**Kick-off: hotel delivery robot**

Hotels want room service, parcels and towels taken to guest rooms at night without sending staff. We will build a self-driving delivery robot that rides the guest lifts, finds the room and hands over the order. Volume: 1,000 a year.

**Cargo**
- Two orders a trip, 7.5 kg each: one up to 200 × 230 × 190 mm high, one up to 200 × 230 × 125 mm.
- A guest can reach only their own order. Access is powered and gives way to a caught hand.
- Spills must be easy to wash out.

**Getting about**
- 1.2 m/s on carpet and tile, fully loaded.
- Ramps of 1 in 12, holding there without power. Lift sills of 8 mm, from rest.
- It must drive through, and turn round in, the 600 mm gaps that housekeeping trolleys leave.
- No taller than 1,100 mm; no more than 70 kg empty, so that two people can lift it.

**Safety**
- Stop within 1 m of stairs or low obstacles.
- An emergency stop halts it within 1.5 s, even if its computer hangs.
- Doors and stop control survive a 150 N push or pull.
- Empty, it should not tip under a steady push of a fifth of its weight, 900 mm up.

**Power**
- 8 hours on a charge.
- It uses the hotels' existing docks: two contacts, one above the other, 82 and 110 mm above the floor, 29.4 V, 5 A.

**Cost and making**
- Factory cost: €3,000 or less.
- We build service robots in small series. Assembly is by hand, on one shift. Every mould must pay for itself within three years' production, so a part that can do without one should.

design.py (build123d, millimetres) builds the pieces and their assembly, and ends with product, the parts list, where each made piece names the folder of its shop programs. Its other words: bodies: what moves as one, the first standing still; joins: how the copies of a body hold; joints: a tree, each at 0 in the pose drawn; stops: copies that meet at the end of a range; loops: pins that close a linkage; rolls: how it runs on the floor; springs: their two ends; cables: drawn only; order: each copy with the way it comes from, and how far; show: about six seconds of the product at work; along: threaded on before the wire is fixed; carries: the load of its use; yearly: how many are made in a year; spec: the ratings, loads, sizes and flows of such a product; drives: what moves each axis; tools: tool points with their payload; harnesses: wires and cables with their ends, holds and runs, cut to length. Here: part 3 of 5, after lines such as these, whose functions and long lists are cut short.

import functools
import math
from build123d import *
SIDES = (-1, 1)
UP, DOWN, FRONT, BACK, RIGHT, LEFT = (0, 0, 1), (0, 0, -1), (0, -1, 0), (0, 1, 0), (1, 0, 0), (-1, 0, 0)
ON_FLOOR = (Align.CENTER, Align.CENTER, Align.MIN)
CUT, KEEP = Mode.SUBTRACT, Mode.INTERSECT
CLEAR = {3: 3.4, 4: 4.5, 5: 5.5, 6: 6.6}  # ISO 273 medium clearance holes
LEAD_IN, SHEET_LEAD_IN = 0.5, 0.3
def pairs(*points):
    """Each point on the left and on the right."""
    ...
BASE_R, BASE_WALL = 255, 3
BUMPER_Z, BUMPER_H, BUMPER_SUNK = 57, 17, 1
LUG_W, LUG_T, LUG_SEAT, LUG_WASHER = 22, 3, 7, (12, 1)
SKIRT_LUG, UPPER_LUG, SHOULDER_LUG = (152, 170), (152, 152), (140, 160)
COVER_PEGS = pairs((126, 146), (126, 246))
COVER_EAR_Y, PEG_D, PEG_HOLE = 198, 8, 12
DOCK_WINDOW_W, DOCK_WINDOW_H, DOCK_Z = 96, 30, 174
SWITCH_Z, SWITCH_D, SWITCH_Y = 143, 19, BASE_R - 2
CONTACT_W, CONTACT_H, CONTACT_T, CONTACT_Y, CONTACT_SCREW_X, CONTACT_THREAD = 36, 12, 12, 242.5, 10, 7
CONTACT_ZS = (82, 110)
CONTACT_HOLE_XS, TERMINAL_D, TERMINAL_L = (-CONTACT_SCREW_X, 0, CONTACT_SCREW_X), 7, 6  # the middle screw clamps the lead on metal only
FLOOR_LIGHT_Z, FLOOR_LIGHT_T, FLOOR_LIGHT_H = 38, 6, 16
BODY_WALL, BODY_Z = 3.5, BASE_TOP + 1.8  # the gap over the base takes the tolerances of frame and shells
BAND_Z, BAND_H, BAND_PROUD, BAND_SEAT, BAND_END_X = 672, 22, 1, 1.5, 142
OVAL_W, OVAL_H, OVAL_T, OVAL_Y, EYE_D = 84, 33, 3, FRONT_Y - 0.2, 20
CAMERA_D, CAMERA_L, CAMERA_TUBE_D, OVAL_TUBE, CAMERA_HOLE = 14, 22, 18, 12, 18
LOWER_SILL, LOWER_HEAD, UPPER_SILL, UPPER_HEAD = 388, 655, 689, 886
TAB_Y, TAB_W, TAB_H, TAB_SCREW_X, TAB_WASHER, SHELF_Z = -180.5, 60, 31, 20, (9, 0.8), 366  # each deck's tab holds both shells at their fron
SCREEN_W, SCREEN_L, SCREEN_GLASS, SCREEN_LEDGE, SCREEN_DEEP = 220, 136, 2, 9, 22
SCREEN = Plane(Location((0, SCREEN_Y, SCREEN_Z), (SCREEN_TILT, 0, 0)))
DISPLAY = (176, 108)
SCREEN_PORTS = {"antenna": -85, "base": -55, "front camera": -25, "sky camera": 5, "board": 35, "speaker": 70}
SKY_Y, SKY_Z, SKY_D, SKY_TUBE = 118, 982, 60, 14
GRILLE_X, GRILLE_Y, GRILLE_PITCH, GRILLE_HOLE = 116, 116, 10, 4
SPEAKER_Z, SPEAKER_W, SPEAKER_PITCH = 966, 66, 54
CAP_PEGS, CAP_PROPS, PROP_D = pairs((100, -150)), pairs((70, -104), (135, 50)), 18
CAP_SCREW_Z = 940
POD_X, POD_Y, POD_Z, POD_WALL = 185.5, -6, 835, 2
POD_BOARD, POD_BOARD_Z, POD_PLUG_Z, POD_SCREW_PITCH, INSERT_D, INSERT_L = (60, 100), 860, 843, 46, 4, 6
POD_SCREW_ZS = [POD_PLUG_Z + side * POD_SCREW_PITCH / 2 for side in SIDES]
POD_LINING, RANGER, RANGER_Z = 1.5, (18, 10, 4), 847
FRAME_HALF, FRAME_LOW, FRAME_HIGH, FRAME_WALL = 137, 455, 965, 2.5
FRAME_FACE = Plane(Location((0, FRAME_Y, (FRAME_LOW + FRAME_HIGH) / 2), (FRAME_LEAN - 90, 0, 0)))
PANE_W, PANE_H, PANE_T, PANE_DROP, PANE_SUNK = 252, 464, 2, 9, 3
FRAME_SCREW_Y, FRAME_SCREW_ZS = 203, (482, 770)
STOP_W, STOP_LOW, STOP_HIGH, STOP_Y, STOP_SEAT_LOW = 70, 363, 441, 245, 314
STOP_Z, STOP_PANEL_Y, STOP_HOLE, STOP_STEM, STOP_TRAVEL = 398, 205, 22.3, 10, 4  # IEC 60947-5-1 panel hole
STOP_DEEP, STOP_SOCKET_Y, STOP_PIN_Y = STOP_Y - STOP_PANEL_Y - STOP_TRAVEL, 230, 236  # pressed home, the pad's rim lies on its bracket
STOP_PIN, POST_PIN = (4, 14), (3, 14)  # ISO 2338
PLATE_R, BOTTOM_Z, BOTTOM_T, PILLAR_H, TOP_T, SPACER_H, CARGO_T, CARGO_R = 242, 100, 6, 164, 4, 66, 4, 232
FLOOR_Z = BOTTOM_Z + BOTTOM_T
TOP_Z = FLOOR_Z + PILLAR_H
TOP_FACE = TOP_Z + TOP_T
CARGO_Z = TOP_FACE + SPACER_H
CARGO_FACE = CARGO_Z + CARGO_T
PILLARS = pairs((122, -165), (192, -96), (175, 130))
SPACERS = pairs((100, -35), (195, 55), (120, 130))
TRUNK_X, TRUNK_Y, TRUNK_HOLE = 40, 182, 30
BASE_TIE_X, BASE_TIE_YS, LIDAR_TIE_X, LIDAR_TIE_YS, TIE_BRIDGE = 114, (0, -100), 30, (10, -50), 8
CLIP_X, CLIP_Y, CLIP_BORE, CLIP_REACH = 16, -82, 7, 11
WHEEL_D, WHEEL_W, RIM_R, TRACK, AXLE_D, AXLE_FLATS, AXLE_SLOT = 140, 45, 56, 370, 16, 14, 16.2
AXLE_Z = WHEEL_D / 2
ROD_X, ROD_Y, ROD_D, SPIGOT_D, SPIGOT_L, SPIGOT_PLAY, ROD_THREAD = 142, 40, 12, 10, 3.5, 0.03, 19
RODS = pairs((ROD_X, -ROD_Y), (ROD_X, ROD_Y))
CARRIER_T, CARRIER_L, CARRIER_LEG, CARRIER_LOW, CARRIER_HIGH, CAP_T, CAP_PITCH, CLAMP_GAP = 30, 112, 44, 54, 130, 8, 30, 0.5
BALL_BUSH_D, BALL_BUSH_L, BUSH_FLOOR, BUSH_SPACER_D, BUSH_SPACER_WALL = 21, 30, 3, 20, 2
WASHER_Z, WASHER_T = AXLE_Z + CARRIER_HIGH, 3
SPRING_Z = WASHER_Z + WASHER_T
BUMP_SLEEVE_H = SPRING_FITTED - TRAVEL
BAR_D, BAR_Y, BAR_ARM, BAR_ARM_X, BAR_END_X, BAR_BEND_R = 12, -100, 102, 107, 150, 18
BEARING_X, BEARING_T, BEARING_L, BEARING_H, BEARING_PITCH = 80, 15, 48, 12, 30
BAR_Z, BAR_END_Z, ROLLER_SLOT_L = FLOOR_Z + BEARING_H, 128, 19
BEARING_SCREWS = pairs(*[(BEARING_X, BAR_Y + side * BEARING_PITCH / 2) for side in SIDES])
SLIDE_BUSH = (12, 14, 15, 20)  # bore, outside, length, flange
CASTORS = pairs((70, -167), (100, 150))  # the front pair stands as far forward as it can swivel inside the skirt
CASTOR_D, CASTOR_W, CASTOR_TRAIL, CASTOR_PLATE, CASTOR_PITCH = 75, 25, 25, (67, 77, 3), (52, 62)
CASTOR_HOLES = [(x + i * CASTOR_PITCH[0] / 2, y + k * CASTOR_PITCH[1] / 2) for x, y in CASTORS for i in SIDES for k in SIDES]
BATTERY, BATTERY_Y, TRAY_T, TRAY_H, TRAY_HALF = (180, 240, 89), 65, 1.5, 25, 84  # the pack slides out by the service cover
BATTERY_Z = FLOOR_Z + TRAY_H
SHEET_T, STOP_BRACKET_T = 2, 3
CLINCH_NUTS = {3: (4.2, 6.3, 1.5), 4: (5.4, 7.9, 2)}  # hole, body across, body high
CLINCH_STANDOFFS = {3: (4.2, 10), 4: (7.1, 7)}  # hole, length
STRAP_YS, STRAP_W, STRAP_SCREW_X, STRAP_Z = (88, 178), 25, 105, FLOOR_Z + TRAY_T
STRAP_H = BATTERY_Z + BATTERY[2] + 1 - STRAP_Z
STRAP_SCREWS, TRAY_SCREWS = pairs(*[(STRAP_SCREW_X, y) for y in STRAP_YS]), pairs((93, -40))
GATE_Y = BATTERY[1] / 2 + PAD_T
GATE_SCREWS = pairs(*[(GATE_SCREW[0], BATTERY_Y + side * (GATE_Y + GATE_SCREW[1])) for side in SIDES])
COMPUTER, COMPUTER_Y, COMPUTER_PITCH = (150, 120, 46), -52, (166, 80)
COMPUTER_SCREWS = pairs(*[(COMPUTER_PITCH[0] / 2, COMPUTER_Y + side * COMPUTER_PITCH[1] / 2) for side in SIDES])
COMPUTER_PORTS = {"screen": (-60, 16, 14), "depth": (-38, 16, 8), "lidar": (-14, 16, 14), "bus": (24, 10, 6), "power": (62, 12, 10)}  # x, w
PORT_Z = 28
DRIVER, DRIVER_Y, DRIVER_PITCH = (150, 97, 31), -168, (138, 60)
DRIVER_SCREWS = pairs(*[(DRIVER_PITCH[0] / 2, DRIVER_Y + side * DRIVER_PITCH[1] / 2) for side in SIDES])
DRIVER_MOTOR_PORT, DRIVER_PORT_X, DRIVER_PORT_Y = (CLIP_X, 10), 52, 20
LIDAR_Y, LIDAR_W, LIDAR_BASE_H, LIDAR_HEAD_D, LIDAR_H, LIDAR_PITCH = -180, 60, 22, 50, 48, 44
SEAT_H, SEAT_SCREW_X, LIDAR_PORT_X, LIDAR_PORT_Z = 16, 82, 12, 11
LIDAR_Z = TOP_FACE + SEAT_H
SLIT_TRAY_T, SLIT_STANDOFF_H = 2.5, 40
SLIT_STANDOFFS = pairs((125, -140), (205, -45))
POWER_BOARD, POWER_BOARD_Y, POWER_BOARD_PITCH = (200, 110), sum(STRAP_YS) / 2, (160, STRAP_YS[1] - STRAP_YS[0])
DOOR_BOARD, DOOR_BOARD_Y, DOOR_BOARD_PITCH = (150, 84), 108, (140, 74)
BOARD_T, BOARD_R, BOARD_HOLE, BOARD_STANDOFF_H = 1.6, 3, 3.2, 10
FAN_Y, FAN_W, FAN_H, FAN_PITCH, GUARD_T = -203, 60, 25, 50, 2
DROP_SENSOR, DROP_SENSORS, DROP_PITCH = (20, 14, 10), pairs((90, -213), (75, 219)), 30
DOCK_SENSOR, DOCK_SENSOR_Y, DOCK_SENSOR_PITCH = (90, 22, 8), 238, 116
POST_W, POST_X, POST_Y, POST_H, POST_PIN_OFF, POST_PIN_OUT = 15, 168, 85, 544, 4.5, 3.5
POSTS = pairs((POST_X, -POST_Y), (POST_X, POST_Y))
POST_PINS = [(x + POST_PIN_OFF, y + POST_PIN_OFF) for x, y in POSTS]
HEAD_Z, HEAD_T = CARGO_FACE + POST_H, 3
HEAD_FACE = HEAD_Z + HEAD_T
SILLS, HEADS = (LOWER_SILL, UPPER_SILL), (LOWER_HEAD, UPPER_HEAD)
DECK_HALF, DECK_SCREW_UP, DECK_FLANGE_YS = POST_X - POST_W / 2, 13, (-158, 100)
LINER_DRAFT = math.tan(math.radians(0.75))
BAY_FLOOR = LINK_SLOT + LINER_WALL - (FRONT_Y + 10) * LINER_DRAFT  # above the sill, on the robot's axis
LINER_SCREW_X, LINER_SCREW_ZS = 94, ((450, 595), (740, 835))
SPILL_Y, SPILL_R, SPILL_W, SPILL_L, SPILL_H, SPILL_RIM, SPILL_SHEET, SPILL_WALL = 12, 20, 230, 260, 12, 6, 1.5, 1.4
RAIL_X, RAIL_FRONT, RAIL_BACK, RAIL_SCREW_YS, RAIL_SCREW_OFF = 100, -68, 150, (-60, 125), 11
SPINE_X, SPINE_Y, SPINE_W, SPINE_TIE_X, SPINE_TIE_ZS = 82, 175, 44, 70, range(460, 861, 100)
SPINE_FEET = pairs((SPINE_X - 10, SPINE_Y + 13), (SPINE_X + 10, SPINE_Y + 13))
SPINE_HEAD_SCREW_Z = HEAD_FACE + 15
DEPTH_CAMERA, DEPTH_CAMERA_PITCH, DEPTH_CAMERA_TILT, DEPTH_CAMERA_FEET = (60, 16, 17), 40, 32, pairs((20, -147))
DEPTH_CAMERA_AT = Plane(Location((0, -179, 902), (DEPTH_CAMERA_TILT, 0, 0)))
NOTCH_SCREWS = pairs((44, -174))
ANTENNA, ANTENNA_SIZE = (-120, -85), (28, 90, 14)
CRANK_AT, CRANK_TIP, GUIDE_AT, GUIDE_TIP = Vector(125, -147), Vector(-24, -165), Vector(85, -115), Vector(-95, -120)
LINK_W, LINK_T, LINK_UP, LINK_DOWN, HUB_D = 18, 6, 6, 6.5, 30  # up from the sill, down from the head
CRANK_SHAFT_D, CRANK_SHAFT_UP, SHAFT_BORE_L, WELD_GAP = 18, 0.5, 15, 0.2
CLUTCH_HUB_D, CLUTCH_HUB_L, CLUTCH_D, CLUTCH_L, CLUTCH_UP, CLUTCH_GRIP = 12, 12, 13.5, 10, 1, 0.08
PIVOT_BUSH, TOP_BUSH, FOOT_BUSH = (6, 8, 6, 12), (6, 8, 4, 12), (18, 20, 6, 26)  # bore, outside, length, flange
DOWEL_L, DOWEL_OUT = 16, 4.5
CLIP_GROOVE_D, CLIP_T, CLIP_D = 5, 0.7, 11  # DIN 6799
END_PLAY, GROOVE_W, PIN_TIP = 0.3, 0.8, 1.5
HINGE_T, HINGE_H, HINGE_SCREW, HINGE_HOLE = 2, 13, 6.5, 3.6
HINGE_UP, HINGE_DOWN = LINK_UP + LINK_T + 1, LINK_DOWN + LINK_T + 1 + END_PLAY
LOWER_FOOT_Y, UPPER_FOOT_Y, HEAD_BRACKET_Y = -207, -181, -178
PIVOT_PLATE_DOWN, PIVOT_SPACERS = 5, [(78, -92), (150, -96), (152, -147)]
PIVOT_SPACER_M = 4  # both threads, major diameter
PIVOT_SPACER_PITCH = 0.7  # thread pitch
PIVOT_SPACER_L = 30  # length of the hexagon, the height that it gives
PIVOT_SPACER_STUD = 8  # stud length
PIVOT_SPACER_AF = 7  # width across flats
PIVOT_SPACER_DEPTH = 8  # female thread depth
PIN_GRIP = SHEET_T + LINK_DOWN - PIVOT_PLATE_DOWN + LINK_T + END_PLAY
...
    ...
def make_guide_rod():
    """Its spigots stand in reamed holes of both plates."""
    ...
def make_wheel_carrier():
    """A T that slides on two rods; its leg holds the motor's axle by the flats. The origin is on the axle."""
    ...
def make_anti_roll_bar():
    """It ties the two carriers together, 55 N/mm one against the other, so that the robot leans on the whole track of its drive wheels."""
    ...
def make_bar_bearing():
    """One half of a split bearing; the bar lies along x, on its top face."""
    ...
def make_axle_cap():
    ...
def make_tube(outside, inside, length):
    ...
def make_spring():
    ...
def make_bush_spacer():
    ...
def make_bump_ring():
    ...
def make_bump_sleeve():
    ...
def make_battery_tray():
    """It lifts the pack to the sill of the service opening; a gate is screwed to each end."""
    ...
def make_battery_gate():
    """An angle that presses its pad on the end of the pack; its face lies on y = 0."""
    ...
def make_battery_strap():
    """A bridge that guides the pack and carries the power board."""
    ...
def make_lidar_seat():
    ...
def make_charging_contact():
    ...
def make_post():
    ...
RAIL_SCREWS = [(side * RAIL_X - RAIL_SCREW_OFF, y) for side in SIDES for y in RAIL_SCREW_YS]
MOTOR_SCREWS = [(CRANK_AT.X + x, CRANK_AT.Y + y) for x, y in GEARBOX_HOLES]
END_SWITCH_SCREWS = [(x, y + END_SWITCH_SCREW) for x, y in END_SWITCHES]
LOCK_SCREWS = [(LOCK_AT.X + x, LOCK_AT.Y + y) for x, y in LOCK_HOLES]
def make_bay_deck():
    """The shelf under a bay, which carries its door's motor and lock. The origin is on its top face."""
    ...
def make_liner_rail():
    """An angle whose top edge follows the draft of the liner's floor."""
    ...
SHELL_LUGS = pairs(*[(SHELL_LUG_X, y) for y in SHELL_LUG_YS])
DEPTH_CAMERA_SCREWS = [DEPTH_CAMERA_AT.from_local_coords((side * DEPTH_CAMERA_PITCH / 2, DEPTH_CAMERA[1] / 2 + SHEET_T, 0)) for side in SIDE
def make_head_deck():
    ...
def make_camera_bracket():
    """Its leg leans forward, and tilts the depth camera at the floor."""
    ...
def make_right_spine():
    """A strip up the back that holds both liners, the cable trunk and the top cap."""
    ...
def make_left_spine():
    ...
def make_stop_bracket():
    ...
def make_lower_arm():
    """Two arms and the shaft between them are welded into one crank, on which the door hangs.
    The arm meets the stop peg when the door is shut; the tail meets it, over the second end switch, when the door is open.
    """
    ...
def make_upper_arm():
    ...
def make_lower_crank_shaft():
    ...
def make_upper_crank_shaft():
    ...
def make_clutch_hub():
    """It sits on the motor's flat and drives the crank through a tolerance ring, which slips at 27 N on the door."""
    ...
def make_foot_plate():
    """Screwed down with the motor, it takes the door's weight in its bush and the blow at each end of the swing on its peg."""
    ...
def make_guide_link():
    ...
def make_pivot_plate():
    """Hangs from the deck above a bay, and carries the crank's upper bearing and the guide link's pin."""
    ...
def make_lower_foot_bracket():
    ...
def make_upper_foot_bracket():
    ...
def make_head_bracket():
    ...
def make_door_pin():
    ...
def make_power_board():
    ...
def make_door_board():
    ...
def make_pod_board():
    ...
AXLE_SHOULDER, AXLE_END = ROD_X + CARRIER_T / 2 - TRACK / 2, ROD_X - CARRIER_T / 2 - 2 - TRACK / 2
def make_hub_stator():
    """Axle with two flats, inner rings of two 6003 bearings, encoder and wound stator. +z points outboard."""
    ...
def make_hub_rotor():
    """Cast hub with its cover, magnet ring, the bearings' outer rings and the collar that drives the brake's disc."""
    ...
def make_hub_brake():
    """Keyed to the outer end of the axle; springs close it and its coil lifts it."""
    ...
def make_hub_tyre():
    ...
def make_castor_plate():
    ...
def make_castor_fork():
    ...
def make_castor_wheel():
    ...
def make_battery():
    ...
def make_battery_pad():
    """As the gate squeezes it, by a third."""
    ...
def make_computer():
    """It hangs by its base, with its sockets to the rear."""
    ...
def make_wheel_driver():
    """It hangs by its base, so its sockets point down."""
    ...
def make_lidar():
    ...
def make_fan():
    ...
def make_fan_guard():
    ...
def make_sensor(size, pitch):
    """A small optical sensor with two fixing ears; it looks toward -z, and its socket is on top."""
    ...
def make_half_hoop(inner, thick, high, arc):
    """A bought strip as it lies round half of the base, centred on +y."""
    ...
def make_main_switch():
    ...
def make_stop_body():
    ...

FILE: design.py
def make_stop_stem():
    with BuildPart() as stem:
        boss((0, 0, 5), UP, 18, 20)
        slab((-STOP_STEM / 2, STOP_STEM / 2), (-STOP_STEM / 2, STOP_STEM / 2), (20, STOP_Y - 2.5 - STOP_PANEL_Y))
        chamfer(stem.edges().group_by(Axis.Z)[-1], LEAD_IN)
        bore((0, -STOP_STEM / 2, STOP_PIN_Y - STOP_PANEL_Y), BACK, STOP_PIN[0], STOP_STEM)
    return stem.part


def make_stop_contacts():
    with BuildPart() as contacts:
        slab((-14, 14), (-14, 14), (-16, -11))
        for side in SIDES:
            slab((-19, 19), (side * 0.15, side * 10), (-36, -16))
    return contacts.part


def make_door_motor():
    w, l, h = GEARBOX
    with BuildPart() as motor:
        extrude(rounded(Plane.XY, (0, l / 2 - GEARBOX_END), w, l, 3), amount=-h)
        boss((0, 0, 0), UP, 13, 1)
        boss((0, l - GEARBOX_END, -h / 2), BACK, 31.5, 52)
        boss((0, l - GEARBOX_END, -h / 2), BACK, 28, DOOR_MOTOR_L - 2 - l + GEARBOX_END)  # Hall encoder under its cap
        slab((-7, 7), (l, DOOR_MOTOR_L), (-h / 2 - 2.5, 2.5 - h / 2))
        bore((0, 0, 1), DOWN, SHAFT_D + 0.1, h - 2)
        bore((0, 0, -8), DOWN, 25, 10)
        for x, y in GEARBOX_HOLES:
            bore((x, y, 0), DOWN, 4, GEARBOX_THREAD)
    return motor.part


def make_door_motor_shaft():
    with BuildPart() as shaft:
        turned([(0, -29.8), (4, -29.8), (4, -17.8), (12, -17.8), (12, -8.2), (4, -8.2), (4, 14.5), (3.5, 15), (0, 15)])  # with its output gear
        slab((-5, 5), (-5, -SHAFT_FLAT), (3, 15), CUT)
    return shaft.part


def make_end_switch():
    half = END_SWITCH_W / 2
    with BuildPart() as switch:
        slab((-half, half), (-half, END_SWITCH_SCREW - 4), (0, END_SWITCH_W))
        slab((-3, 3), (END_SWITCH_SCREW - 4, END_SWITCH_SCREW + 4), (0, 4))
        bore((0, END_SWITCH_SCREW, 0), UP, 3.2, 4)
    return switch.part


BOLT_Z = LINK_UP + LINK_T / 2


def bolt_section(xs, across, mode=Mode.ADD):
    slab(xs, (-across / 2, across / 2), (BOLT_Z - across / 2, BOLT_Z + across / 2), mode)


def make_door_lock():
    """A spring shoots its bolt; its coil or its release cable draws it in."""
    l, w, h = LOCK
    with BuildPart() as lock:
        with BuildSketch():
            with Locations((-l / 2, w / 2)):
                RectangleRounded(l, 22, 3)
            holes(LOCK_HOLES, 3.2)
        extrude(amount=SHEET_T)
        slab((-l, 0), (-w / 2, w / 2), (0, h))
        bolt_section((-22, 0), BOLT_W + 0.2, CUT)
        bolt_section((-25 - BOLT_THROW, -21), BOLT_W + 2.2, CUT)
    return lock.part


def make_door_latch():
    with BuildPart() as bolt:
        bolt_section((-22, BOLT_THROW), BOLT_W)
        bolt_section((-25, -21), BOLT_W + 2)
        with BuildSketch():  # the hook pushes it back by this bevel as the door shuts
            Polygon((0.5, -BOLT_W / 2), (BOLT_THROW, -BOLT_W / 2), (BOLT_THROW, BOLT_W / 2 - 1), align=None)
        extrude(amount=LOCK[2], mode=CUT)
    return bolt.part


def make_ranger():
    """It looks toward -z through the light seal by which it is stuck on, and its socket is on its back."""
    with BuildPart() as ranger:
        Box(*RANGER, align=ON_FLOOR)
        Box(6, 4, RANGER[2] + 3, align=ON_FLOOR)
        for side in SIDES:
            bore((side * 2, 0, 0), UP, 2.5, 1)
    return ranger.part


def make_camera():
    with BuildPart() as camera:
        turned([(0, -1), (4, -1), (4.5, 0), (CAMERA_D / 2 - LEAD_IN, 0), (CAMERA_D / 2, -LEAD_IN), (CAMERA_D / 2, -CAMERA_L), (0, -CAMERA_L)])
    return camera.part


def make_depth_camera():
    w, l, h = DEPTH_CAMERA
    with BuildPart() as camera:
        extrude(rounded(Plane.XZ, (0, 0), w, h, 3), amount=l / 2, both=True)
        for x in (-20, 0, 20):
            bore((x, -l / 2, 0), BACK, 8, 1)
        for side in SIDES:
            bore((side * DEPTH_CAMERA_PITCH / 2, l / 2, 0), FRONT, 3, 6)
    return camera.part


def make_touchscreen():
    rear = SCREEN_L / 2 - SCREEN_LEDGE
    with BuildPart() as screen:
        extrude(rounded(Plane.XY, (0, 0), SCREEN_W, SCREEN_L, 6), amount=-SCREEN_GLASS)
        extrude(rounded(Plane.XY, (0, 0), SCREEN_W - 2 * SCREEN_LEDGE, 2 * rear, 4), amount=-SCREEN_DEEP)
        extrude(rounded(Plane.XY, (0, 0), DISPLAY[0] + 2.4, DISPLAY[1] + 2.4, 0), amount=-SCREEN_GLASS, mode=CUT)
        for x in SCREEN_PORTS.values():
            slab((x - 7, x + 7), (0, rear + 1), (2 - SCREEN_DEEP, 7 - SCREEN_DEEP))
    return screen.part


def make_display():
    with BuildPart() as display:
        extrude(rounded(Plane.XY, (0, 0), *DISPLAY, 0), amount=-SCREEN_GLASS)
    return display.part


def make_speaker():
    with BuildPart() as speaker:
        with BuildSketch():
            RectangleRounded(SPEAKER_W, SPEAKER_W, 6)
            holes(grid((SPEAKER_PITCH, SPEAKER_PITCH)), CLEAR[3])
        extrude(amount=-SHEET_T)
        turned([(0, 0), (30, 0), (30, -3), (20, -18), (22.5, -18), (22.5, -33), (0, -33)])
        bore((0, 0, 0), DOWN, 56, 10, -1.8)
    return speaker.part


def make_antenna():
    with BuildPart() as antenna:
        extrude(rounded(Plane.XY, (0, 0), *ANTENNA_SIZE[:2], 8), amount=ANTENNA_SIZE[2])
    return antenna.part


def make_grommet(hole, inside, panel):
    """The panel lies on z = 0; it is pushed in from above, barb first."""
    rim, barb, top = hole / 2 + 2.5, hole / 2 + 0.8, panel + 2
    with BuildPart() as grommet:
        turned([(inside / 2, -2), (hole / 2 - 0.5, -2), (barb, 0), (hole / 2, 0), (hole / 2, panel), (rim, panel), (rim, top), (inside / 2 + 1, top), (inside / 2, top - 1)])
    return grommet.part


def make_cable_clip():
    """A P-clip; its screw is at the origin and the cable runs along y."""
    centre = (CLIP_REACH, CLIP_BORE / 2 + 1)
    with BuildPart() as clip:
        with BuildSketch(Plane.XZ):
            Polygon((-5, 0), (CLIP_REACH, 0), (CLIP_REACH, 2), (-5, 2), align=None)
            with Locations(centre):
                Circle(CLIP_BORE / 2 + 1)
            holes([centre], CLIP_BORE)
        extrude(amount=5, both=True)
        bore((0, 0, 0), UP, CLEAR[4], 2)
    return clip.part


# ---------------------------------------------------------------- standard parts

def make_bush(inside, outside, length, flange):
    """The flange bears on z = 0, and the sleeve points to -z."""
    with BuildPart() as bush:
        r = inside / 2 + 0.03
        turned([(r, 1 - length), (outside / 2 - 0.3, 1 - length), (outside / 2, 1.5 - length), (outside / 2, 0), (flange / 2, 0), (flange / 2, 1), (r, 1)])
    return bush.part


def make_ball_bush():
    with BuildPart() as bush:
        Cylinder(BALL_BUSH_D / 2, BALL_BUSH_L, align=ON_FLOOR)
        chamfer(bush.edges().filter_by(GeomType.CIRCLE), 0.4)
        bore((0, 0, 0), UP, ROD_D + 0.04, BALL_BUSH_L)
    return bush.part


SCREW_HEADS = {"ISO4762": {4: (7, 4, 3), 5: (8.5, 5, 4), 6: (10, 6, 5)}, "ISO7380": {3: (5.7, 1.65, 2), 4: (7.6, 2.2, 2.5), 5: (9.5, 2.75, 3), 6: (10.5, 3.3, 4)},
               "TAPPING": {2.9: (5.5, 2.4, 2)}}  # head across, head high, key


def key_socket(top, key, depth):
    with BuildSketch(Plane.XY.offset(top)) as socket:
        RegularPolygon(key / 2, 6, major_radius=False)
    extrude(socket.sketch, amount=-depth, mode=CUT)


@functools.cache
def make_screw(standard, d, length):
    across, high, key = SCREW_HEADS[standard][d]
    r = across / 2
    crown = [(r, 0.9 * high), (0.9 * r, high)] if standard == "ISO4762" else [(r, 0.2 * high), (0.85 * r, 0.6 * high), (0.5 * r, high)]
    tip = [(0.3, -length), (d / 2, 0.8 * d - length)] if standard == "TAPPING" else [(0.38 * d, -length), (d / 2, 0.12 * d - length)]
    with BuildPart() as screw:
        turned([(0, -length), *tip, (d / 2, 0), (r, 0), *crown, (0, high)])
        key_socket(high, key, 0.55 * high)
    return screw.part


def make_countersunk_screw(length):
    with BuildPart() as screw:
        turned([(0, -length), (1.5, -length), (2, 0.5 - length), (2, -2.48), (4.48, 0), (0, 0)])
        key_socket(0, 2.5, 1.5)
    return screw.part


def make_washer_screw(length, across, thick):
    """An M4 button head with a captive washer, which bears on z = 0."""
    with BuildPart() as screw:
        add(Pos(0, 0, thick) * make_screw("ISO7380", 4, length))
        Cylinder(across / 2, thick, align=ON_FLOOR)
    return screw.part


def make_flange_bolt(length):
    """DIN 6921 M6."""
    with BuildPart() as bolt:
        with BuildSketch():
            RegularPolygon(5, 6, major_radius=False)
        extrude(amount=6.6)
        turned([(0, -length), (2.3, -length), (3, 1 - length), (3, 0), (7.1, 0), (7.1, 1.1), (4.9, 2), (0, 2)])
    return bolt.part


def make_dowel(d, length):
    with BuildPart() as dowel:
        Cylinder(d / 2, length, align=ON_FLOOR)
        chamfer(dowel.edges().filter_by(GeomType.CIRCLE), d / 10)
    return dowel.part


def make_clinch_standoff(d):
    hole, length = CLINCH_STANDOFFS[d]
    return make_tube(hole, d, length)


def make_clinch_nut(d):
    hole, across, high = CLINCH_NUTS[d]
    with BuildPart() as nut:
        turned([(d / 2, -0.9), (hole / 2, -0.9), (hole / 2, 0), (across / 2, 0), (across / 2, high), (d / 2, high)])
    return nut.part


def make_nut(d, flats, high):
    with BuildPart() as nut:
        with BuildSketch():
            RegularPolygon(flats / 2, 6, major_radius=False)
            holes([(0, 0)], d)
        extrude(amount=high)
    return nut.part


def make_standoff(d, flats, length):
    with BuildPart() as standoff:
        with BuildSketch():
            RegularPolygon(flats / 2, 6, major_radius=False)
        extrude(amount=length)
        boss((0, 0, 0), DOWN, d, 2 * d)
        bore((0, 0, length), DOWN, d, 7)
    return standoff.part


def make_pivot_spacer_standoff():
    up, down = (Align.CENTER, Align.CENTER, Align.MIN), (Align.CENTER, Align.CENTER, Align.MAX)
    with BuildPart() as standoff:
        Cylinder(0.59 * PIVOT_SPACER_AF, PIVOT_SPACER_L, align=up)
        chamfer(standoff.edges().filter_by(GeomType.CIRCLE), 0.08 * PIVOT_SPACER_AF)  # turned ends, which cut the hexagon's corners
        with BuildSketch():
            RegularPolygon(PIVOT_SPACER_AF / 2, 6, major_radius=False, rotation=30)
        extrude(amount=PIVOT_SPACER_L, mode=Mode.INTERSECT)
        with Locations((0, 0, PIVOT_SPACER_L)):
            Cylinder(PIVOT_SPACER_M / 2, PIVOT_SPACER_DEPTH, align=down, mode=Mode.SUBTRACT)  # female thread, at its major diameter
        Cylinder(PIVOT_SPACER_M / 2 - 0.65 * PIVOT_SPACER_PITCH, 1.5 * PIVOT_SPACER_PITCH, align=down)  # undercut
        with Locations((0, 0, -1.5 * PIVOT_SPACER_PITCH)):
            Cylinder(PIVOT_SPACER_M / 2, PIVOT_SPACER_STUD - 1.5 * PIVOT_SPACER_PITCH, align=down)  # stud
        chamfer(standoff.edges().group_by(Axis.Z)[0], 0.6 * PIVOT_SPACER_PITCH)
    return standoff.part


def make_insert():
    with BuildPart() as insert:
        boss((0, 0, 0), DOWN, INSERT_D, INSERT_L)
        bore((0, 0, 0), DOWN, 3, INSERT_L)
    return insert.part


def make_e_clip():
    with BuildPart() as clip:
        with BuildSketch():
            Circle(CLIP_D / 2)
            Circle(CLIP_GROOVE_D / 2, mode=CUT)
            Polygon((0, -2), (CLIP_D, -2.6), (CLIP_D, 2.6), (0, 2), align=None, mode=CUT)
        extrude(amount=CLIP_T)
    return clip.part


# ---------------------------------------------------------------- assembly; in each pair the left or lower copy comes first

def on(points, z, piece, way=UP):
    """Copies of a piece that stand on a level."""
    return [Location((*tuple(point)[:2], z), (0 if way == UP else 180, 0, 0)) * piece for point in points]


def on_decks(points, up, piece, way=UP):
    return [copy for sill in SILLS for copy in on(points, sill + up, piece, way)]


def under_heads(points, down, piece, way=UP):
    return [copy for head in HEADS for copy in on(points, head - down, piece, way)]


def facing(points, way, piece):
    return [Plane(origin=point, x_dir=RIGHT, z_dir=way).location * piece for point in points]


def sideways(points, outward, piece):
    """Copies whose z points away from the robot's middle plane (1) or toward it (-1)."""
    return [Plane(origin=point, x_dir=DOWN, z_dir=(math.copysign(1, point[0]) * outward, 0, 0)).location * piece for point in points]


def placed(places, piece):
    return [place * piece for place in places]


WHEELS = pairs((TRACK / 2, 0, AXLE_Z))
FRONT_AND_REAR = [Rot(0, 0, 180), Location()]
LEFT_AND_RIGHT = [Location((0, 0, 2 * BAND_Z), (0, 180, 0)), Location()]
STOP_SWITCH = (0, STOP_PANEL_Y, STOP_Z)
BAR_PLACE = Location((0, BAR_Y, BAR_Z), (math.degrees(math.asin((BAR_END_Z - BAR_Z) / BAR_ARM)), 0, 0))
ROLLERS = pairs(tuple((BAR_PLACE * Pos(ROD_X - CARRIER_T / 2 - END_PLAY, BAR_ARM)).position))
BUSH_Z = AXLE_Z + CARRIER_LOW + BUSH_FLOOR
GATES = [Pos(0, BATTERY_Y, BATTERY_Z) * turn * Pos(0, GATE_Y) for turn in FRONT_AND_REAR]
RANGERS = [ranger_plane(side, way) for way in SIDES for side in SIDES]
POD_SCREW_X = POD_X - BODY_WALL
CAP_Z = AXLE_Z - AXLE_FLATS / 2 - CAP_T

POWER_BOARD_Z, DOOR_BOARD_Z = STRAP_Z + STRAP_H + CLINCH_STANDOFFS[3][1], HEAD_FACE + BOARD_STANDOFF_H
POWER_BOARD_SCREWS, DOOR_BOARD_SCREWS = grid(POWER_BOARD_PITCH, (0, POWER_BOARD_Y)), grid(DOOR_BOARD_PITCH, (0, DOOR_BOARD_Y))


def pod_lens_places():
    right = pod_lens_plane().offset(-PANE_T / 2)
    flip = lambda v: Vector(-v.X, v.Y, v.Z)
    return [Plane(origin=flip(right.origin), x_dir=flip(right.x_dir), z_dir=-flip(right.z_dir)).location, right.location]


if __name__ == "__main__":
    m3x6, m3x8, m4x6, m4x8 = (make_screw("ISO7380", *size) for size in ((3, 6), (3, 8), (4, 6), (4, 8)))
    m6x16, tapping, e_clip = make_screw("ISO4762", 6, 16), make_screw("TAPPING", 2.9, 9.5), make_e_clip()
    ball_bush, pivot_bush, door_pin, camera = make_ball_bush(), make_bush(*PIVOT_BUSH), make_door_pin(), make_camera()
    rod_bolt, lug_screw = make_flange_bolt(16), make_washer_screw(10, *LUG_WASHER)
    board_standoff, trunk_grommet, peg_grommet = make_standoff(3, 5.5, BOARD_STANDOFF_H), make_grommet(TRUNK_HOLE, 24, CARGO_T), make_grommet(PEG_HOLE, PEG_D - 0.2, HEAD_T)
    clinch_nut, small_clinch_nut, pivot_top = make_clinch_nut(4), make_clinch_nut(3), PIVOT_PLATE_DOWN - SHEET_T
    assembly = Compound(children=[
        Location((0, 0, BOTTOM_Z)) * make_bottom_plate(),  # Bottom plate-1
        *on(CASTORS, BOTTOM_Z, make_castor_plate()),  # Castor plate
        *on(CASTORS, BOTTOM_Z, make_castor_fork()),  # Castor fork
        *sideways([(x, y + CASTOR_TRAIL, CASTOR_D / 2) for x, y in CASTORS], 1, make_castor_wheel()),  # Castor wheel
        *on(CASTOR_HOLES, BOTTOM_Z - CASTOR_PLATE[2], make_screw("ISO7380", 6, 10), DOWN),  # Castor screw
        *on(PILLARS, FLOOR_Z, make_pillar()),  # Pillar
        *on(RODS, FLOOR_Z, make_guide_rod()),  # Guide rod
        *on(RODS, BOTTOM_Z, rod_bolt, DOWN),  # Rod bolt
        *on(RODS, TOP_FACE, rod_bolt),  # Rod bolt
        *on(PILLARS, BOTTOM_Z, m6x16, DOWN),  # Chassis screw
        *on(PILLARS, TOP_FACE, m6x16),  # Chassis screw
        *on(SPACERS, TOP_Z, m6x16, DOWN),  # Chassis screw
        *on(SPACERS, CARGO_FACE, m6x16),  # Chassis screw
        *on(pairs((ROD_X, 0)), AXLE_Z, make_wheel_carrier()),  # Wheel carrier
        *on(RODS, BUSH_Z, ball_bush),  # Ball bush
        *on(RODS, WASHER_Z - BALL_BUSH_L, ball_bush),  # Ball bush
        *on(RODS, BUSH_Z + BALL_BUSH_L, make_bush_spacer()),  # Bush spacer
        BAR_PLACE * make_anti_roll_bar(),  # Anti-roll bar-1
        *sideways(ROLLERS, -1, make_bush(*SLIDE_BUSH)),  # Slide bush
        *[half for way in (UP, DOWN) for half in on(pairs((BEARING_X, BAR_Y)), BAR_Z, make_bar_bearing(), way)],  # Bar bearing
        *on(BEARING_SCREWS, BAR_Z + BEARING_H, make_flange_bolt(30)),  # Bearing bolt
        *sideways(WHEELS, 1, make_hub_stator()),  # Hub motor stator
        *sideways(WHEELS, 1, make_hub_rotor()),  # Hub motor rotor
        *sideways(WHEELS, 1, make_hub_tyre()),  # Hub motor tyre
        *sideways(WHEELS, 1, make_hub_brake()),  # Hub motor brake
        *on(pairs((ROD_X, 0)), CAP_Z, make_axle_cap()),  # Axle cap
        *on(pairs((ROD_X, -CAP_PITCH / 2), (ROD_X, CAP_PITCH / 2)), CAP_Z, make_screw("ISO4762", 6, 20), DOWN),  # Axle screw
        *on(RODS, FLOOR_Z, make_bump_ring()),  # Bump ring
        *on(RODS, TOP_Z - BUMP_SLEEVE_H, make_bump_sleeve()),  # Bump sleeve
        *on(RODS, SPRING_Z, make_spring()),  # Spring
        *on(RODS, WASHER_Z, make_tube(37, 13, WASHER_T)),  # Spring seat washer
        Location((0, 0, FLOOR_Z)) * make_battery_tray(),  # Battery tray-1
        *on(GATE_SCREWS, BATTERY_Z - TRAY_T, clinch_nut, DOWN),  # Gate nut
        Location((0, BATTERY_Y, BATTERY_Z)) * make_battery(),  # Battery-1
        *placed(GATES, make_battery_gate()),  # Battery gate
        *placed(GATES, make_battery_pad()),  # Battery pad
        *on(GATE_SCREWS, BATTERY_Z + SHEET_T, m4x8),  # Gate screw
        *on([(0, y) for y in STRAP_YS], STRAP_Z, make_battery_strap()),  # Battery strap
        *on(STRAP_SCREWS, STRAP_Z + SHEET_T, m4x8),  # Strap screw
        *on(TRAY_SCREWS, STRAP_Z, m4x8),  # Strap screw
        *on(POWER_BOARD_SCREWS, STRAP_Z + STRAP_H, make_clinch_standoff(3)),  # Clinch standoff
        Location((0, COMPUTER_Y, TOP_Z)) * make_computer(),  # Navigation computer-1
        *on(COMPUTER_SCREWS, TOP_Z - SHEET_T, m4x8, DOWN),  # Computer screw
        *on(DOOR_BOARD_SCREWS, HEAD_FACE, board_standoff),  # Board standoff
        Location((0, POWER_BOARD_Y, POWER_BOARD_Z)) * make_power_board(),  # Power board-1
        Location((0, DOOR_BOARD_Y, DOOR_BOARD_Z)) * make_door_board(),  # Door board-1
        *on(POWER_BOARD_SCREWS, POWER_BOARD_Z + BOARD_T, m3x6),  # Board screw
        *on(DOOR_BOARD_SCREWS, DOOR_BOARD_Z + BOARD_T, m3x6),  # Board screw
        Location((0, FAN_Y, FLOOR_Z)) * make_fan_guard(),  # Fan guard-1
        Location((0, FAN_Y, FLOOR_Z + GUARD_T)) * make_fan(),  # Fan-1
        *on(grid((FAN_PITCH, FAN_PITCH), (0, FAN_Y)), FLOOR_Z + GUARD_T + FAN_H, make_screw("ISO4762", 4, 35)),  # Fan screw
        *placed(DROP_PLACES, make_sensor(DROP_SENSOR, DROP_PITCH)),  # Drop sensor
        *on(DROP_SCREWS, FLOOR_Z + SHEET_T, m3x6),  # Drop sensor screw
        *placed([Location((x, y, BOTTOM_Z), (180, 0, 180 * (x > 0))) for x, y in MOTOR_CLIPS], make_cable_clip()),  # Cable clip
        *on(MOTOR_CLIPS, BOTTOM_Z - 2, m4x6, DOWN),  # Cable clip screw
        Location((0, 0, TOP_Z)) * make_top_plate(),  # Top plate-1
        Location((0, DRIVER_Y, TOP_Z)) * make_wheel_driver(),  # Wheel driver-1
        *on(DRIVER_SCREWS, TOP_Z - 5, make_screw("ISO7380", 4, 10), DOWN),  # Driver screw
        *on(pairs((TRUNK_X, TRUNK_Y)), CARGO_Z, trunk_grommet),  # Trunk grommet
        *on(SPACERS, TOP_FACE, make_deck_spacer()),  # Deck spacer
        Location((0, LIDAR_Y, TOP_FACE)) * make_lidar_seat(),  # Lidar seat-1
        Location((0, LIDAR_Y, LIDAR_Z)) * make_lidar(),  # Lidar-1
        *on(grid((LIDAR_PITCH, LIDAR_PITCH), (0, LIDAR_Y)), LIDAR_Z - SHEET_T, m3x8, DOWN),  # Lidar screw
        *on(pairs((SEAT_SCREW_X, LIDAR_Y)), TOP_FACE + SHEET_T, m4x8),  # Seat screw
        *on(SLIT_STANDOFFS, TOP_FACE, make_standoff(4, 7, SLIT_STANDOFF_H)),  # Tray standoff
        Location() * make_slit_tray(),  # Slit tray-1
        *on(SLIT_STANDOFFS, TOP_FACE + SLIT_STANDOFF_H + SLIT_TRAY_T, m4x8),  # Tray screw
        Location() * make_front_skirt(),  # Front skirt-1
        Location() * make_front_shoulder(),  # Front shoulder-1
        Location() * make_rear_skirt(),  # Rear skirt-1
        *on(lugs(SKIRT_LUG, -1) + lugs(SKIRT_LUG, 1), FLOOR_Z + LUG_T, lug_screw),  # Skirt screw
        *on(lugs(UPPER_LUG, -1) + lugs(UPPER_LUG, 1), TOP_Z - LUG_T, lug_screw, DOWN),  # Skirt screw
        *on(lugs(SHOULDER_LUG, -1), CARGO_FACE + LUG_T, lug_screw),  # Skirt screw
        *placed([Pos(0, 0, BUMPER_Z) * turn for turn in FRONT_AND_REAR], make_half_hoop(BASE_R - BUMPER_SUNK, 2, BUMPER_H, 178)),  # Bumper strip
        *placed([Pos(0, 0, FLOOR_LIGHT_Z) * turn for turn in FRONT_AND_REAR], make_half_hoop(BASE_R - BASE_WALL - FLOOR_LIGHT_T, FLOOR_LIGHT_T, FLOOR_LIGHT_H, 174)),  # Floor light
        *facing([(0, CONTACT_Y, z) for z in CONTACT_ZS], BACK, make_charging_contact()),  # Charging contact
        *facing(pairs(*[(CONTACT_SCREW_X, CONTACT_Y - 2.5, z) for z in CONTACT_ZS]), FRONT, m4x8),  # Contact screw
        *facing([(0, CONTACT_Y, z) for z in CONTACT_ZS], FRONT, make_tube(TERMINAL_D, 4.3, TERMINAL_L)),  # Terminal sleeve
        *facing([(0, CONTACT_Y - TERMINAL_L, z) for z in CONTACT_ZS], FRONT, make_screw("ISO7380", 4, 12)),  # Terminal screw
        Location() * make_service_cover(),  # Service cover-1
        *facing([(x, COVER_EAR_Y, z) for x, z in COVER_PEGS], BACK, peg_grommet),  # Peg grommet
        *on(CAP_PEGS, HEAD_Z, peg_grommet),  # Peg grommet
        Location() * make_dock_window(),  # Dock window-1
        *facing([(0, DOCK_SENSOR_Y, DOCK_Z)], FRONT, make_sensor(DOCK_SENSOR, DOCK_SENSOR_PITCH)),  # Dock sensor
        *facing(pairs((DOCK_SENSOR_PITCH / 2, DOCK_SENSOR_Y - SHEET_T, DOCK_Z)), FRONT, tapping),  # Dock sensor screw
        *facing([(0, SWITCH_Y, SWITCH_Z)], BACK, make_main_switch()),  # Main switch
        *facing([(0, SWITCH_Y - BASE_WALL, SWITCH_Z)], FRONT, make_nut(SWITCH_D, 22, 3)),  # Main switch nut
        Location((0, 0, CARGO_Z)) * make_cargo_deck(),  # Cargo deck-1
        *on(POSTS, CARGO_FACE, make_post()),  # Post
        *on(POST_PINS, CARGO_FACE - POST_PIN_OUT, make_dowel(*POST_PIN)),  # Post dowel
        *on(POSTS, CARGO_Z, make_screw("ISO7380", 5, 16), DOWN),  # Post screw
        *on(POSTS, HEAD_FACE, make_screw("ISO7380", 5, 16)),  # Post screw
        *on_decks([(0, 0)], 0, make_bay_deck()),  # Bay deck
        *sideways(pairs(*[(DECK_HALF - SHEET_T, side * POST_Y, sill + DECK_SCREW_UP) for sill in SILLS for side in SIDES]), -1, make_screw("ISO7380", 4, 12)),  # Deck screw
        *on_decks(RAIL_SCREWS, -SHEET_T, clinch_nut, DOWN),  # Rail nut
        *on_decks(END_SWITCH_SCREWS, -SHEET_T, small_clinch_nut, DOWN),  # End switch nut
        *on_decks(LOCK_SCREWS, -SHEET_T, small_clinch_nut, DOWN),  # Door lock nut
        *facing(pairs((TAB_SCREW_X, TAB_Y + SHEET_T, BAND_Z)), BACK, clinch_nut),  # Tab nut
        *facing([(0, TAB_Y, BAND_Z)], BACK, make_grommet(CAMERA_HOLE, CAMERA_D - 0.3, SHEET_T)),  # Camera grommet
        *on_decks(pairs((RAIL_X, 0)), 0, make_liner_rail()),  # Liner rail
        *on_decks(RAIL_SCREWS, SHEET_T, m4x6),  # Rail screw
        *on_decks([CRANK_AT], -SHEET_T, make_door_motor()),  # Door motor
        *on_decks([CRANK_AT], -SHEET_T, make_door_motor_shaft()),  # Door motor shaft
        *on_decks([CRANK_AT], 0, make_foot_plate()),  # Foot plate
        *on_decks([CRANK_AT], FOOT_PLATE_T, make_bush(*FOOT_BUSH)),  # Foot bush
        *on_decks([CRANK_AT + STOP_PEG_AT], 0, make_dowel(*STOP_PEG)),  # Stop peg
        *on_decks(MOTOR_SCREWS, FOOT_PLATE_T, make_countersunk_screw(12)),  # Door motor screw
        *on_decks([LOCK_AT], 0, make_door_lock()),  # Door lock
        *on_decks([LOCK_AT], 0, make_door_latch()),  # Door latch
        *on_decks(LOCK_SCREWS, SHEET_T, m3x8),  # Door lock screw
        *on_decks(END_SWITCHES, 0, make_end_switch()),  # End switch
        *on_decks(END_SWITCH_SCREWS, 4, m3x8),  # End switch screw
        *on_decks([CRANK_AT], LINK_UP, make_lower_arm()),  # Lower arm
        *under_heads([CRANK_AT], LINK_DOWN + LINK_T, make_upper_arm()),  # Upper arm
        *on([CRANK_AT], LOWER_SILL + CRANK_SHAFT_UP, make_lower_crank_shaft()),  # Lower crank shaft
        *on([CRANK_AT], UPPER_SILL + CRANK_SHAFT_UP, make_upper_crank_shaft()),  # Upper crank shaft
        *under_heads([CRANK_AT], LINK_DOWN + DOWEL_L - DOWEL_OUT, make_dowel(TOP_BUSH[0], DOWEL_L)),  # Crank dowel
        *on_decks([CRANK_AT], CLUTCH_UP, make_clutch_hub()),  # Clutch hub
        *on_decks([CRANK_AT], CLUTCH_UP + (CLUTCH_HUB_L - CLUTCH_L) / 2, make_tube(CLUTCH_D + CLUTCH_GRIP, CLUTCH_HUB_D - CLUTCH_GRIP, CLUTCH_L)),  # Tolerance ring
        *under_heads([GUIDE_AT], LINK_DOWN + LINK_T, make_guide_link()),  # Guide link
        *on_decks([CRANK_TIP], LINK_UP + LINK_T, pivot_bush),  # Pivot bush
        *under_heads([CRANK_TIP], LINK_DOWN + LINK_T, pivot_bush, DOWN),  # Pivot bush
        *under_heads([GUIDE_TIP], LINK_DOWN + LINK_T, pivot_bush, DOWN),  # Pivot bush
        *under_heads([GUIDE_AT], LINK_DOWN, pivot_bush),  # Pivot bush
        *under_heads([(0, 0)], PIVOT_PLATE_DOWN, make_pivot_plate()),  # Pivot plate
        *under_heads([CRANK_AT], PIVOT_PLATE_DOWN, make_bush(*TOP_BUSH), DOWN),  # Top bush
        *under_heads(PIVOT_SPACERS, PIVOT_PLATE_DOWN, make_clinch_standoff(4)),  # Pivot standoff
        *on(PIVOT_SPACERS, UPPER_SILL - SHEET_T - PIVOT_SPACER_L, make_pivot_spacer_standoff()),  # Pivot spacer
        *on(PIVOT_SPACERS, UPPER_SILL, m4x8),  # Pivot screw
        *on(PIVOT_SPACERS, HEAD_FACE, m4x8),  # Pivot screw
        *on([(0, 0)], LOWER_SILL + HINGE_UP, make_lower_foot_bracket()),  # Lower foot bracket
        *on([(0, 0)], UPPER_SILL + HINGE_UP, make_upper_foot_bracket()),  # Upper foot bracket
        *placed([Location((0, 0, head - HINGE_DOWN), (0, 180, 0)) for head in HEADS], make_head_bracket()),  # Head bracket
        *on_decks([CRANK_TIP], HINGE_UP + HINGE_T, door_pin),  # Door pin
        *under_heads([CRANK_TIP], HINGE_DOWN + HINGE_T, door_pin, DOWN),  # Door pin
        *under_heads([GUIDE_TIP], HINGE_DOWN + HINGE_T, door_pin, DOWN),  # Door pin
        *under_heads([GUIDE_AT], pivot_top, door_pin),  # Door pin
        *on_decks([CRANK_TIP], HINGE_UP + HINGE_T - PIN_GRIP, e_clip, DOWN),  # Retaining clip
        *under_heads([CRANK_TIP], HINGE_DOWN + HINGE_T - PIN_GRIP, e_clip),  # Retaining clip
        *under_heads([GUIDE_TIP], HINGE_DOWN + HINGE_T - PIN_GRIP, e_clip),  # Retaining clip
        *under_heads([GUIDE_AT], pivot_top + PIN_GRIP, e_clip, DOWN),  # Retaining clip
        Location() * make_lower_door(),  # Lower door-1
        Location() * make_upper_door(),  # Upper door-1
        Location() * make_lower_door_pan(),  # Lower door pan-1
        Location() * make_upper_door_pan(),  # Upper door pan-1
        *facing([(x, y + HINGE_T, z) for bay in zip(SILLS, HEADS, (LOWER_FOOT_Y, UPPER_FOOT_Y)) for x, y, z in door_screws(*bay)], BACK, tapping),  # Door screw
        Location() * make_lower_liner(),  # Lower liner-1
        Location() * make_upper_liner(),  # Upper liner-1
        Location() * make_lower_jamb(),  # Lower jamb-1
        Location() * make_upper_jamb(),  # Upper jamb-1
        Location() * make_door_seal(LOWER_SILL, LOWER_HEAD),  # Lower door seal-1
        Location() * make_door_seal(UPPER_SILL, UPPER_HEAD),  # Upper door seal-1
        *placed([Location((0, SPILL_Y, sill + BAY_FLOOR + SPILL_Y * LINER_DRAFT), (math.degrees(math.atan(LINER_DRAFT)), 0, 0)) for sill in SILLS], make_spill_tray()),  # Spill tray
        Location() * make_left_spine(),  # Left spine-1
        Location() * make_right_spine(),  # Right spine-1
        *facing(pairs((LINER_SCREW_X, SPINE_Y, CAP_SCREW_Z)), FRONT, clinch_nut),  # Spine nut
        *on(SPINE_FEET, CARGO_FACE + SHEET_T, m4x8),  # Spine screw
        *facing(pairs((LINER_SCREW_X, SPINE_Y + SHEET_T, SPINE_HEAD_SCREW_Z)), BACK, m4x8),  # Spine screw
        *facing(pairs(*[(LINER_SCREW_X, SPINE_Y + SHEET_T, z) for zs in LINER_SCREW_ZS for z in zs]), BACK, tapping),  # Liner screw
        Location() * make_stop_bracket(),  # Stop bracket-1
        *on(STOP_FEET, CARGO_FACE + STOP_BRACKET_T, m4x8),  # Stop bracket screw
        *facing([STOP_SWITCH], BACK, make_stop_body()),  # Stop switch body
        *facing([STOP_SWITCH], BACK, make_stop_stem()),  # Stop switch stem
        *facing([(0, STOP_PANEL_Y - STOP_BRACKET_T, STOP_Z)], FRONT, make_tube(29, 22, 6)),  # Stop switch nut
        *facing([STOP_SWITCH], BACK, make_stop_contacts()),  # Stop switch contacts
        Location() * make_stop_pad(),  # Stop pad-1
        Location((0, STOP_PIN_Y, STOP_Z - STOP_PIN[1] / 2)) * make_dowel(*STOP_PIN),  # Stop pad pin-1
        Location((0, 0, HEAD_Z)) * make_head_deck(),  # Head deck-1
        *on(NOTCH_SCREWS + SHELL_LUGS + DEPTH_CAMERA_FEET, HEAD_Z, clinch_nut, DOWN),  # Head nut
        *facing(pairs((LINER_SCREW_X, SPINE_Y - HEAD_T, SPINE_HEAD_SCREW_Z)), FRONT, clinch_nut),  # Head nut
        Location() * make_camera_bracket(),  # Camera bracket-1
        *on(DEPTH_CAMERA_FEET, HEAD_FACE + SHEET_T, m4x8),  # Camera bracket screw
        DEPTH_CAMERA_AT.location * make_depth_camera(),  # Depth camera-1
        *facing(DEPTH_CAMERA_SCREWS, DEPTH_CAMERA_AT.y_dir, m3x6),  # Depth camera screw
        Location((*ANTENNA, HEAD_FACE)) * make_antenna(),  # Antenna-1
        Location() * make_notch_window(),  # Notch window-1
        *on(NOTCH_SCREWS + SHELL_LUGS, HEAD_FACE + LUG_T, lug_screw),  # Lug screw
        Location() * make_left_shell(),  # Left shell-1
        Location() * make_right_shell(),  # Right shell-1
        *facing(SHELL_SCREWS, FRONT, make_washer_screw(16, *TAB_WASHER)),  # Shell screw
        *placed(LEFT_AND_RIGHT, make_waist_strip()),  # Waist LED strip
        *placed(LEFT_AND_RIGHT, make_waist_lens()),  # Waist lens
        *facing([(0, OVAL_Y, BAND_Z)], FRONT, make_oval_window()),  # Oval window
        *facing([(0, OVAL_Y, BAND_Z)], FRONT, camera),  # Camera
        *on([(0, SKY_Y)], SKY_Z - 2, camera),  # Camera
        Location() * make_left_pod(),  # Left pod-1
        Location() * make_right_pod(),  # Right pod-1
        *placed([Location((0, 2 * POD_Y, 0), (0, 0, 180)), Location()], make_pod_window()),  # Pod window
        *placed(pod_lens_places(), make_pod_lens()),  # Pod lens
        *placed([plane.location for plane in RANGERS], make_ranger()),  # Pod sensor
        *placed([Plane((side * POD_X, POD_Y, POD_BOARD_Z), (0, side, 0), (side, 0, 0)).location for side in SIDES], make_pod_board()),  # Pod board
        *sideways(pairs(*[(POD_X + BOARD_T, POD_Y, z) for z in POD_SCREW_ZS]), -1, make_insert()),  # Pod insert
        *sideways(pairs(*[(POD_SCREW_X, POD_Y, z) for z in POD_SCREW_ZS]), -1, make_screw("ISO7380", 3, 10)),  # Pod screw
        Location() * make_top_cap(),  # Top cap-1
        *facing(pairs((LINER_SCREW_X, SPINE_Y + SHEET_T + 2.4, CAP_SCREW_Z)), BACK, m4x8),  # Cap screw
        SCREEN.location * make_touchscreen(),  # Touchscreen-1
        SCREEN.location * make_display(),  # Touchscreen display-1
        Location((0, SKY_Y, SKY_Z)) * make_sky_window(),  # Sky window-1
        Location((GRILLE_X, GRILLE_Y, SPEAKER_Z)) * make_speaker(),  # Speaker-1
        *on(SPEAKER_SCREWS, SPEAKER_Z - SHEET_T, tapping, DOWN),  # Speaker screw
        Location() * make_poster_frame(),  # Poster frame-1
        FRAME_FACE.location * Pos(0, PANE_DROP, -PANE_SUNK) * make_poster_pane(),  # Poster pane-1
        *sideways(pairs(*[(frame_side_x() + FRAME_WALL, FRAME_SCREW_Y, z) for z in FRAME_SCREW_ZS]), 1, tapping),  # Frame screw
    ])


# ---------------------------------------------------------------- wiring
# Rails, all from the power board but the last two:
#   BAT    battery, 19.6 to 29.4 V, 30 A fuse in the pack; charged at 5 A from the two contacts through a diode and an 8 A fuse
#   +24V   BAT behind a 25 A fuse and the 30 A main relay, which the key switch pulls in: 15 A rated, 27 A peak; HEAD is its branch up the trunk, 3 A fuse
#   DRIVE  +24V behind both 30 A stop relays, precharged, for the wheel driver; DOORS is its branch up the trunk, 3 A fuse
#   BRAKE  +24V behind both stop channels, or straight from the key switch when the robot is to be pushed, 1 A, 2 A fuse
#   +12V   5 A converter, for the computer; AUX is its branch for lidar, fan, sensors, stop loops and floor lights, 2 A fuse
#   +12V   3 A converter on the door board, for touchscreen, waist strips, pods and end switches
#   +3V3   0.1 A on each board, for the controllers, door encoders and pod sensors
# Loads, with their driver or input and their harness:
#   hub motors, 6 A rated and 12 A peak, with Hall sensors and encoders: wheel driver; motor leads, Drive supply, Front loom
#   wheel brakes, 0.5 A each, shut without power: brake output of the power board; Front loom, motor leads
#   door motors, 0.7 A peak, with encoders and end switches, and door locks, 0.25 A: door board; Door loom
#   stop switch: each contact feeds a quick-stop input of the wheel driver, which halts in 1.4 s without the computer, and a timer that then drops
#     one stop relay and the brakes; the doors are cut at once; Power trunk, Front loom
#   bumpers, each with its end resistor, drop sensors and dock sensor: the power board's controller, which opens both stop loops;
#     Front loom, Rear skirt leads, drop leads, Cover leads
#   charge, current and temperature of the pack, and the voltage on the contacts and behind each relay: CAN to the computer; Battery lead, Computer bus
#   fan and floor lights: power board; Front loom, Rear skirt leads
#   lidar, depth camera and touchscreen: computer's Ethernet and USB; Lidar data, Lidar supply, Data trunk
#   cameras, speaker and antenna: touchscreen; their leads
#   waist strips, pod lights and pod sensors: door board; side looms, pod leads

def plug(board, ref, **more):
    return {"board": board, "ref": ref, **more}


def end(copy, by, at, out, row=None, **more):
    return {"on": copy, "by": by, "at": list(at), "out": list(out), **({"row": list(row)} if row else {}), **more}


def fork(at, way):
    return {"at": list(at), "along": list(way)}


def tie(copy, at, way):
    return {"tie": copy, **fork(at, way)}


def tape(copy, at, way):
    return {"by": "tape", "on": copy, **fork(at, way)}


def sleeved(*via):
    return {"via": list(via), "cover": "braid"}


WIRE_COLOURS = {"GND": "black", "GLOW": "blue", **dict.fromkeys(("DOORS", "BRAKE", "+3V3"), "orange"), **dict.fromkeys(("+12V", "AUX"), "yellow"),
                **dict.fromkeys(("BAT", "CONTACT", "DRIVE", "HEAD", "LOOP1", "LOOP2"), "red")}
SIGNAL_COLOURS = ("white", "green", "brown", "grey", "violet")


def wires(nets, start, first, finish, size, amps, onto=1):
    """A wire for each net in turn, from pin first of one end to pin onto of the other."""
    return [[net, f"{start}.{first + k}", f"{finish}.{onto + k}", f"{size} {WIRE_COLOURS.get(net, SIGNAL_COLOURS[k % 5])}", amps] for k, net in enumerate(nets.split())]

def cable(kind, d, start, finish, cores=None, amps=0.5):
    """cores: net, colour and amps of each pin in turn; a ready-made cable has none."""
    inside = {"cores": [[net, str(pin), str(pin), colour, load] for pin, (net, colour, load) in enumerate(cores, 1)]} if cores else {"amps": amps}
    return {"kind": kind, "d": d, "from": start, "to": finish, **inside}


def harness(name, after, ends, runs, holds=None, **conductors):
    return {"name": name, "after": after, "ends": ends, "holds": holds or {}, "runs": runs, **conductors}


def computer_port(name, by):
    return end("Navigation computer-1", by, (COMPUTER_PORTS[name][0], COMPUTER_Y + COMPUTER[1] / 2 + 2, TOP_Z - PORT_Z), BACK, RIGHT)


def driver_port(x, y, by, **more):
    return end("Wheel driver-1", by, (x, DRIVER_Y + y, TOP_Z - DRIVER[2]), DOWN, BACK, **more)


def lidar_port(side, by):
    return end("Lidar-1", by, (side * LIDAR_PORT_X, LIDAR_Y + LIDAR_W / 2 + 2, LIDAR_Z + LIDAR_PORT_Z), BACK, RIGHT)


def screen_port(name, by):
    return end("Touchscreen-1", by, SCREEN.from_local_coords((SCREEN_PORTS[name], SCREEN_L / 2 - SCREEN_LEDGE + 1, 4.5 - SCREEN_DEEP)), SCREEN.y_dir, RIGHT)


def skirt_ends(n, x, side):
    """The leads of a skirt's bumper strip and floor light."""
    def inside(r, at, z):
        return at, side * math.sqrt(r ** 2 - at ** 2), z

    return {"bumper": end(f"Bumper strip-{n}", "lead", inside(BASE_R - BUMPER_SUNK, x, BUMPER_Z), (0, -side, 0)),
            "light": end(f"Floor light-{n}", "solder", inside(BASE_R - BASE_WALL - FLOOR_LIGHT_T, x, FLOOR_LIGHT_Z + 4), (0, -side, 0), UP, pitch=3)}


def skirt_wires(n):
    return wires(f"BUMPER{n} GND", "skirt", 1, "bumper", "AWG24", 0.01) + wires("AUX GLOW", "skirt", 3, "light", "AWG24", 0.35)


def drop_socket(n):
    return end(f"Drop sensor-{n}", "JST PH 3", (*DROP_SENSORS[n - 1], FLOOR_Z + DROP_SENSOR[2] + 2), UP, Plane(DROP_PLACES[n - 1]).x_dir)


POWER, DOORS = "Power board-1", "Door board-1"
CAN = "CAN_H CAN_L GND"
USB_CORES = [("VBUS", "red", 0.2), ("D-", "white", 0.01), ("D+", "green", 0.01), ("GND", "black", 0.2)]
POST_TIE_Y = POST_Y - POST_W / 2
FRONT_PILLAR, SKIRT_PLUG = Vector(PILLARS[1]), (-10, -248.4, 88)  # the in-line plug is taped to the skirt
SPAN = 100  # from tie to tie
UNDER_THE_PLATE = ("plate1", SPAN, "plate2")
OVER_THE_PLATE = ("top1", LIDAR_TIE_YS[0] - LIDAR_TIE_YS[1], "top2")
UP_THE_SPINE = ("spine1", SPAN, "spine2", SPAN, "spine3", SPAN, "spine4", SPAN, "spine5")


def plate_ties(side, radius):
    return {f"plate{k}": tie("Top plate-1", (side * BASE_TIE_X, y, TOP_Z - radius), FRONT) for k, y in enumerate(BASE_TIE_YS, 1)}


def lidar_ties(side, radius):
    return {f"top{k}": tape("Top plate-1", (side * LIDAR_TIE_X, y, TOP_FACE + radius), FRONT) for k, y in enumerate(LIDAR_TIE_YS, 1)}


def strap_tape(side, off, radius):
    """It keeps a lead out of the battery's way."""
    return tape("Battery strap-2", (side * (BATTERY[0] / 2 + 0.5 + SHEET_T + radius), STRAP_YS[1] + off, 175), DOWN)


def spine_ties(spine, side, radius):
    return {f"spine{k}": tie(spine, (side * SPINE_TIE_X, SPINE_Y + SHEET_T + radius, z), UP) for k, z in enumerate(SPINE_TIE_ZS, 1)}


def motor_lead(n, side):
    """Leaves through the axle; the bow up to its clip takes the suspension's travel."""
    cores = [*[(phase, f"{colour} 1 mm2", 6) for phase, colour in zip("UVW", ("yellow", "green", "blue"))], ("+5V", "red", 0.05), ("GND", "black", 0.05),
             *[(net, colour, 0.01) for net, colour in zip(("HALL_U", "HALL_V", "HALL_W", "A", "B"), SIGNAL_COLOURS)], ("BRAKE+", "orange", 0.5), ("BRAKE-", "pink", 0.5)]
    clip = f"Cable clip-{n}"
    return harness(
        f"{('Left', 'Right')[n - 1]} motor lead", f"Hub motor stator-{n}",
        {"motor": end(f"Hub motor stator-{n}", "lead", (side * (TRACK / 2 + AXLE_END), 0, AXLE_Z), (-side, 0, 0)),
         "driver": driver_port(side * DRIVER_MOTOR_PORT[0], DRIVER_MOTOR_PORT[1], "Mini-Fit 2x6", keyed="white on the left, black on the right", after=clip)},
        [["motor", 165, [side * 45, -22, 80], "clip", 185, [side * CLIP_X, -135, 115], [side * CLIP_X, -157, 170], "driver"]],
        {"clip": {"by": clip, "after": clip, **fork((side * CLIP_X, CLIP_Y, BOTTOM_Z - CLIP_BORE / 2 - 1), FRONT)}},
        cables=[cable("12x0.14 screened robot cable", CLIP_BORE, "motor", "driver", cores)])  # the motor's own lead, with three cores of 1 mm2
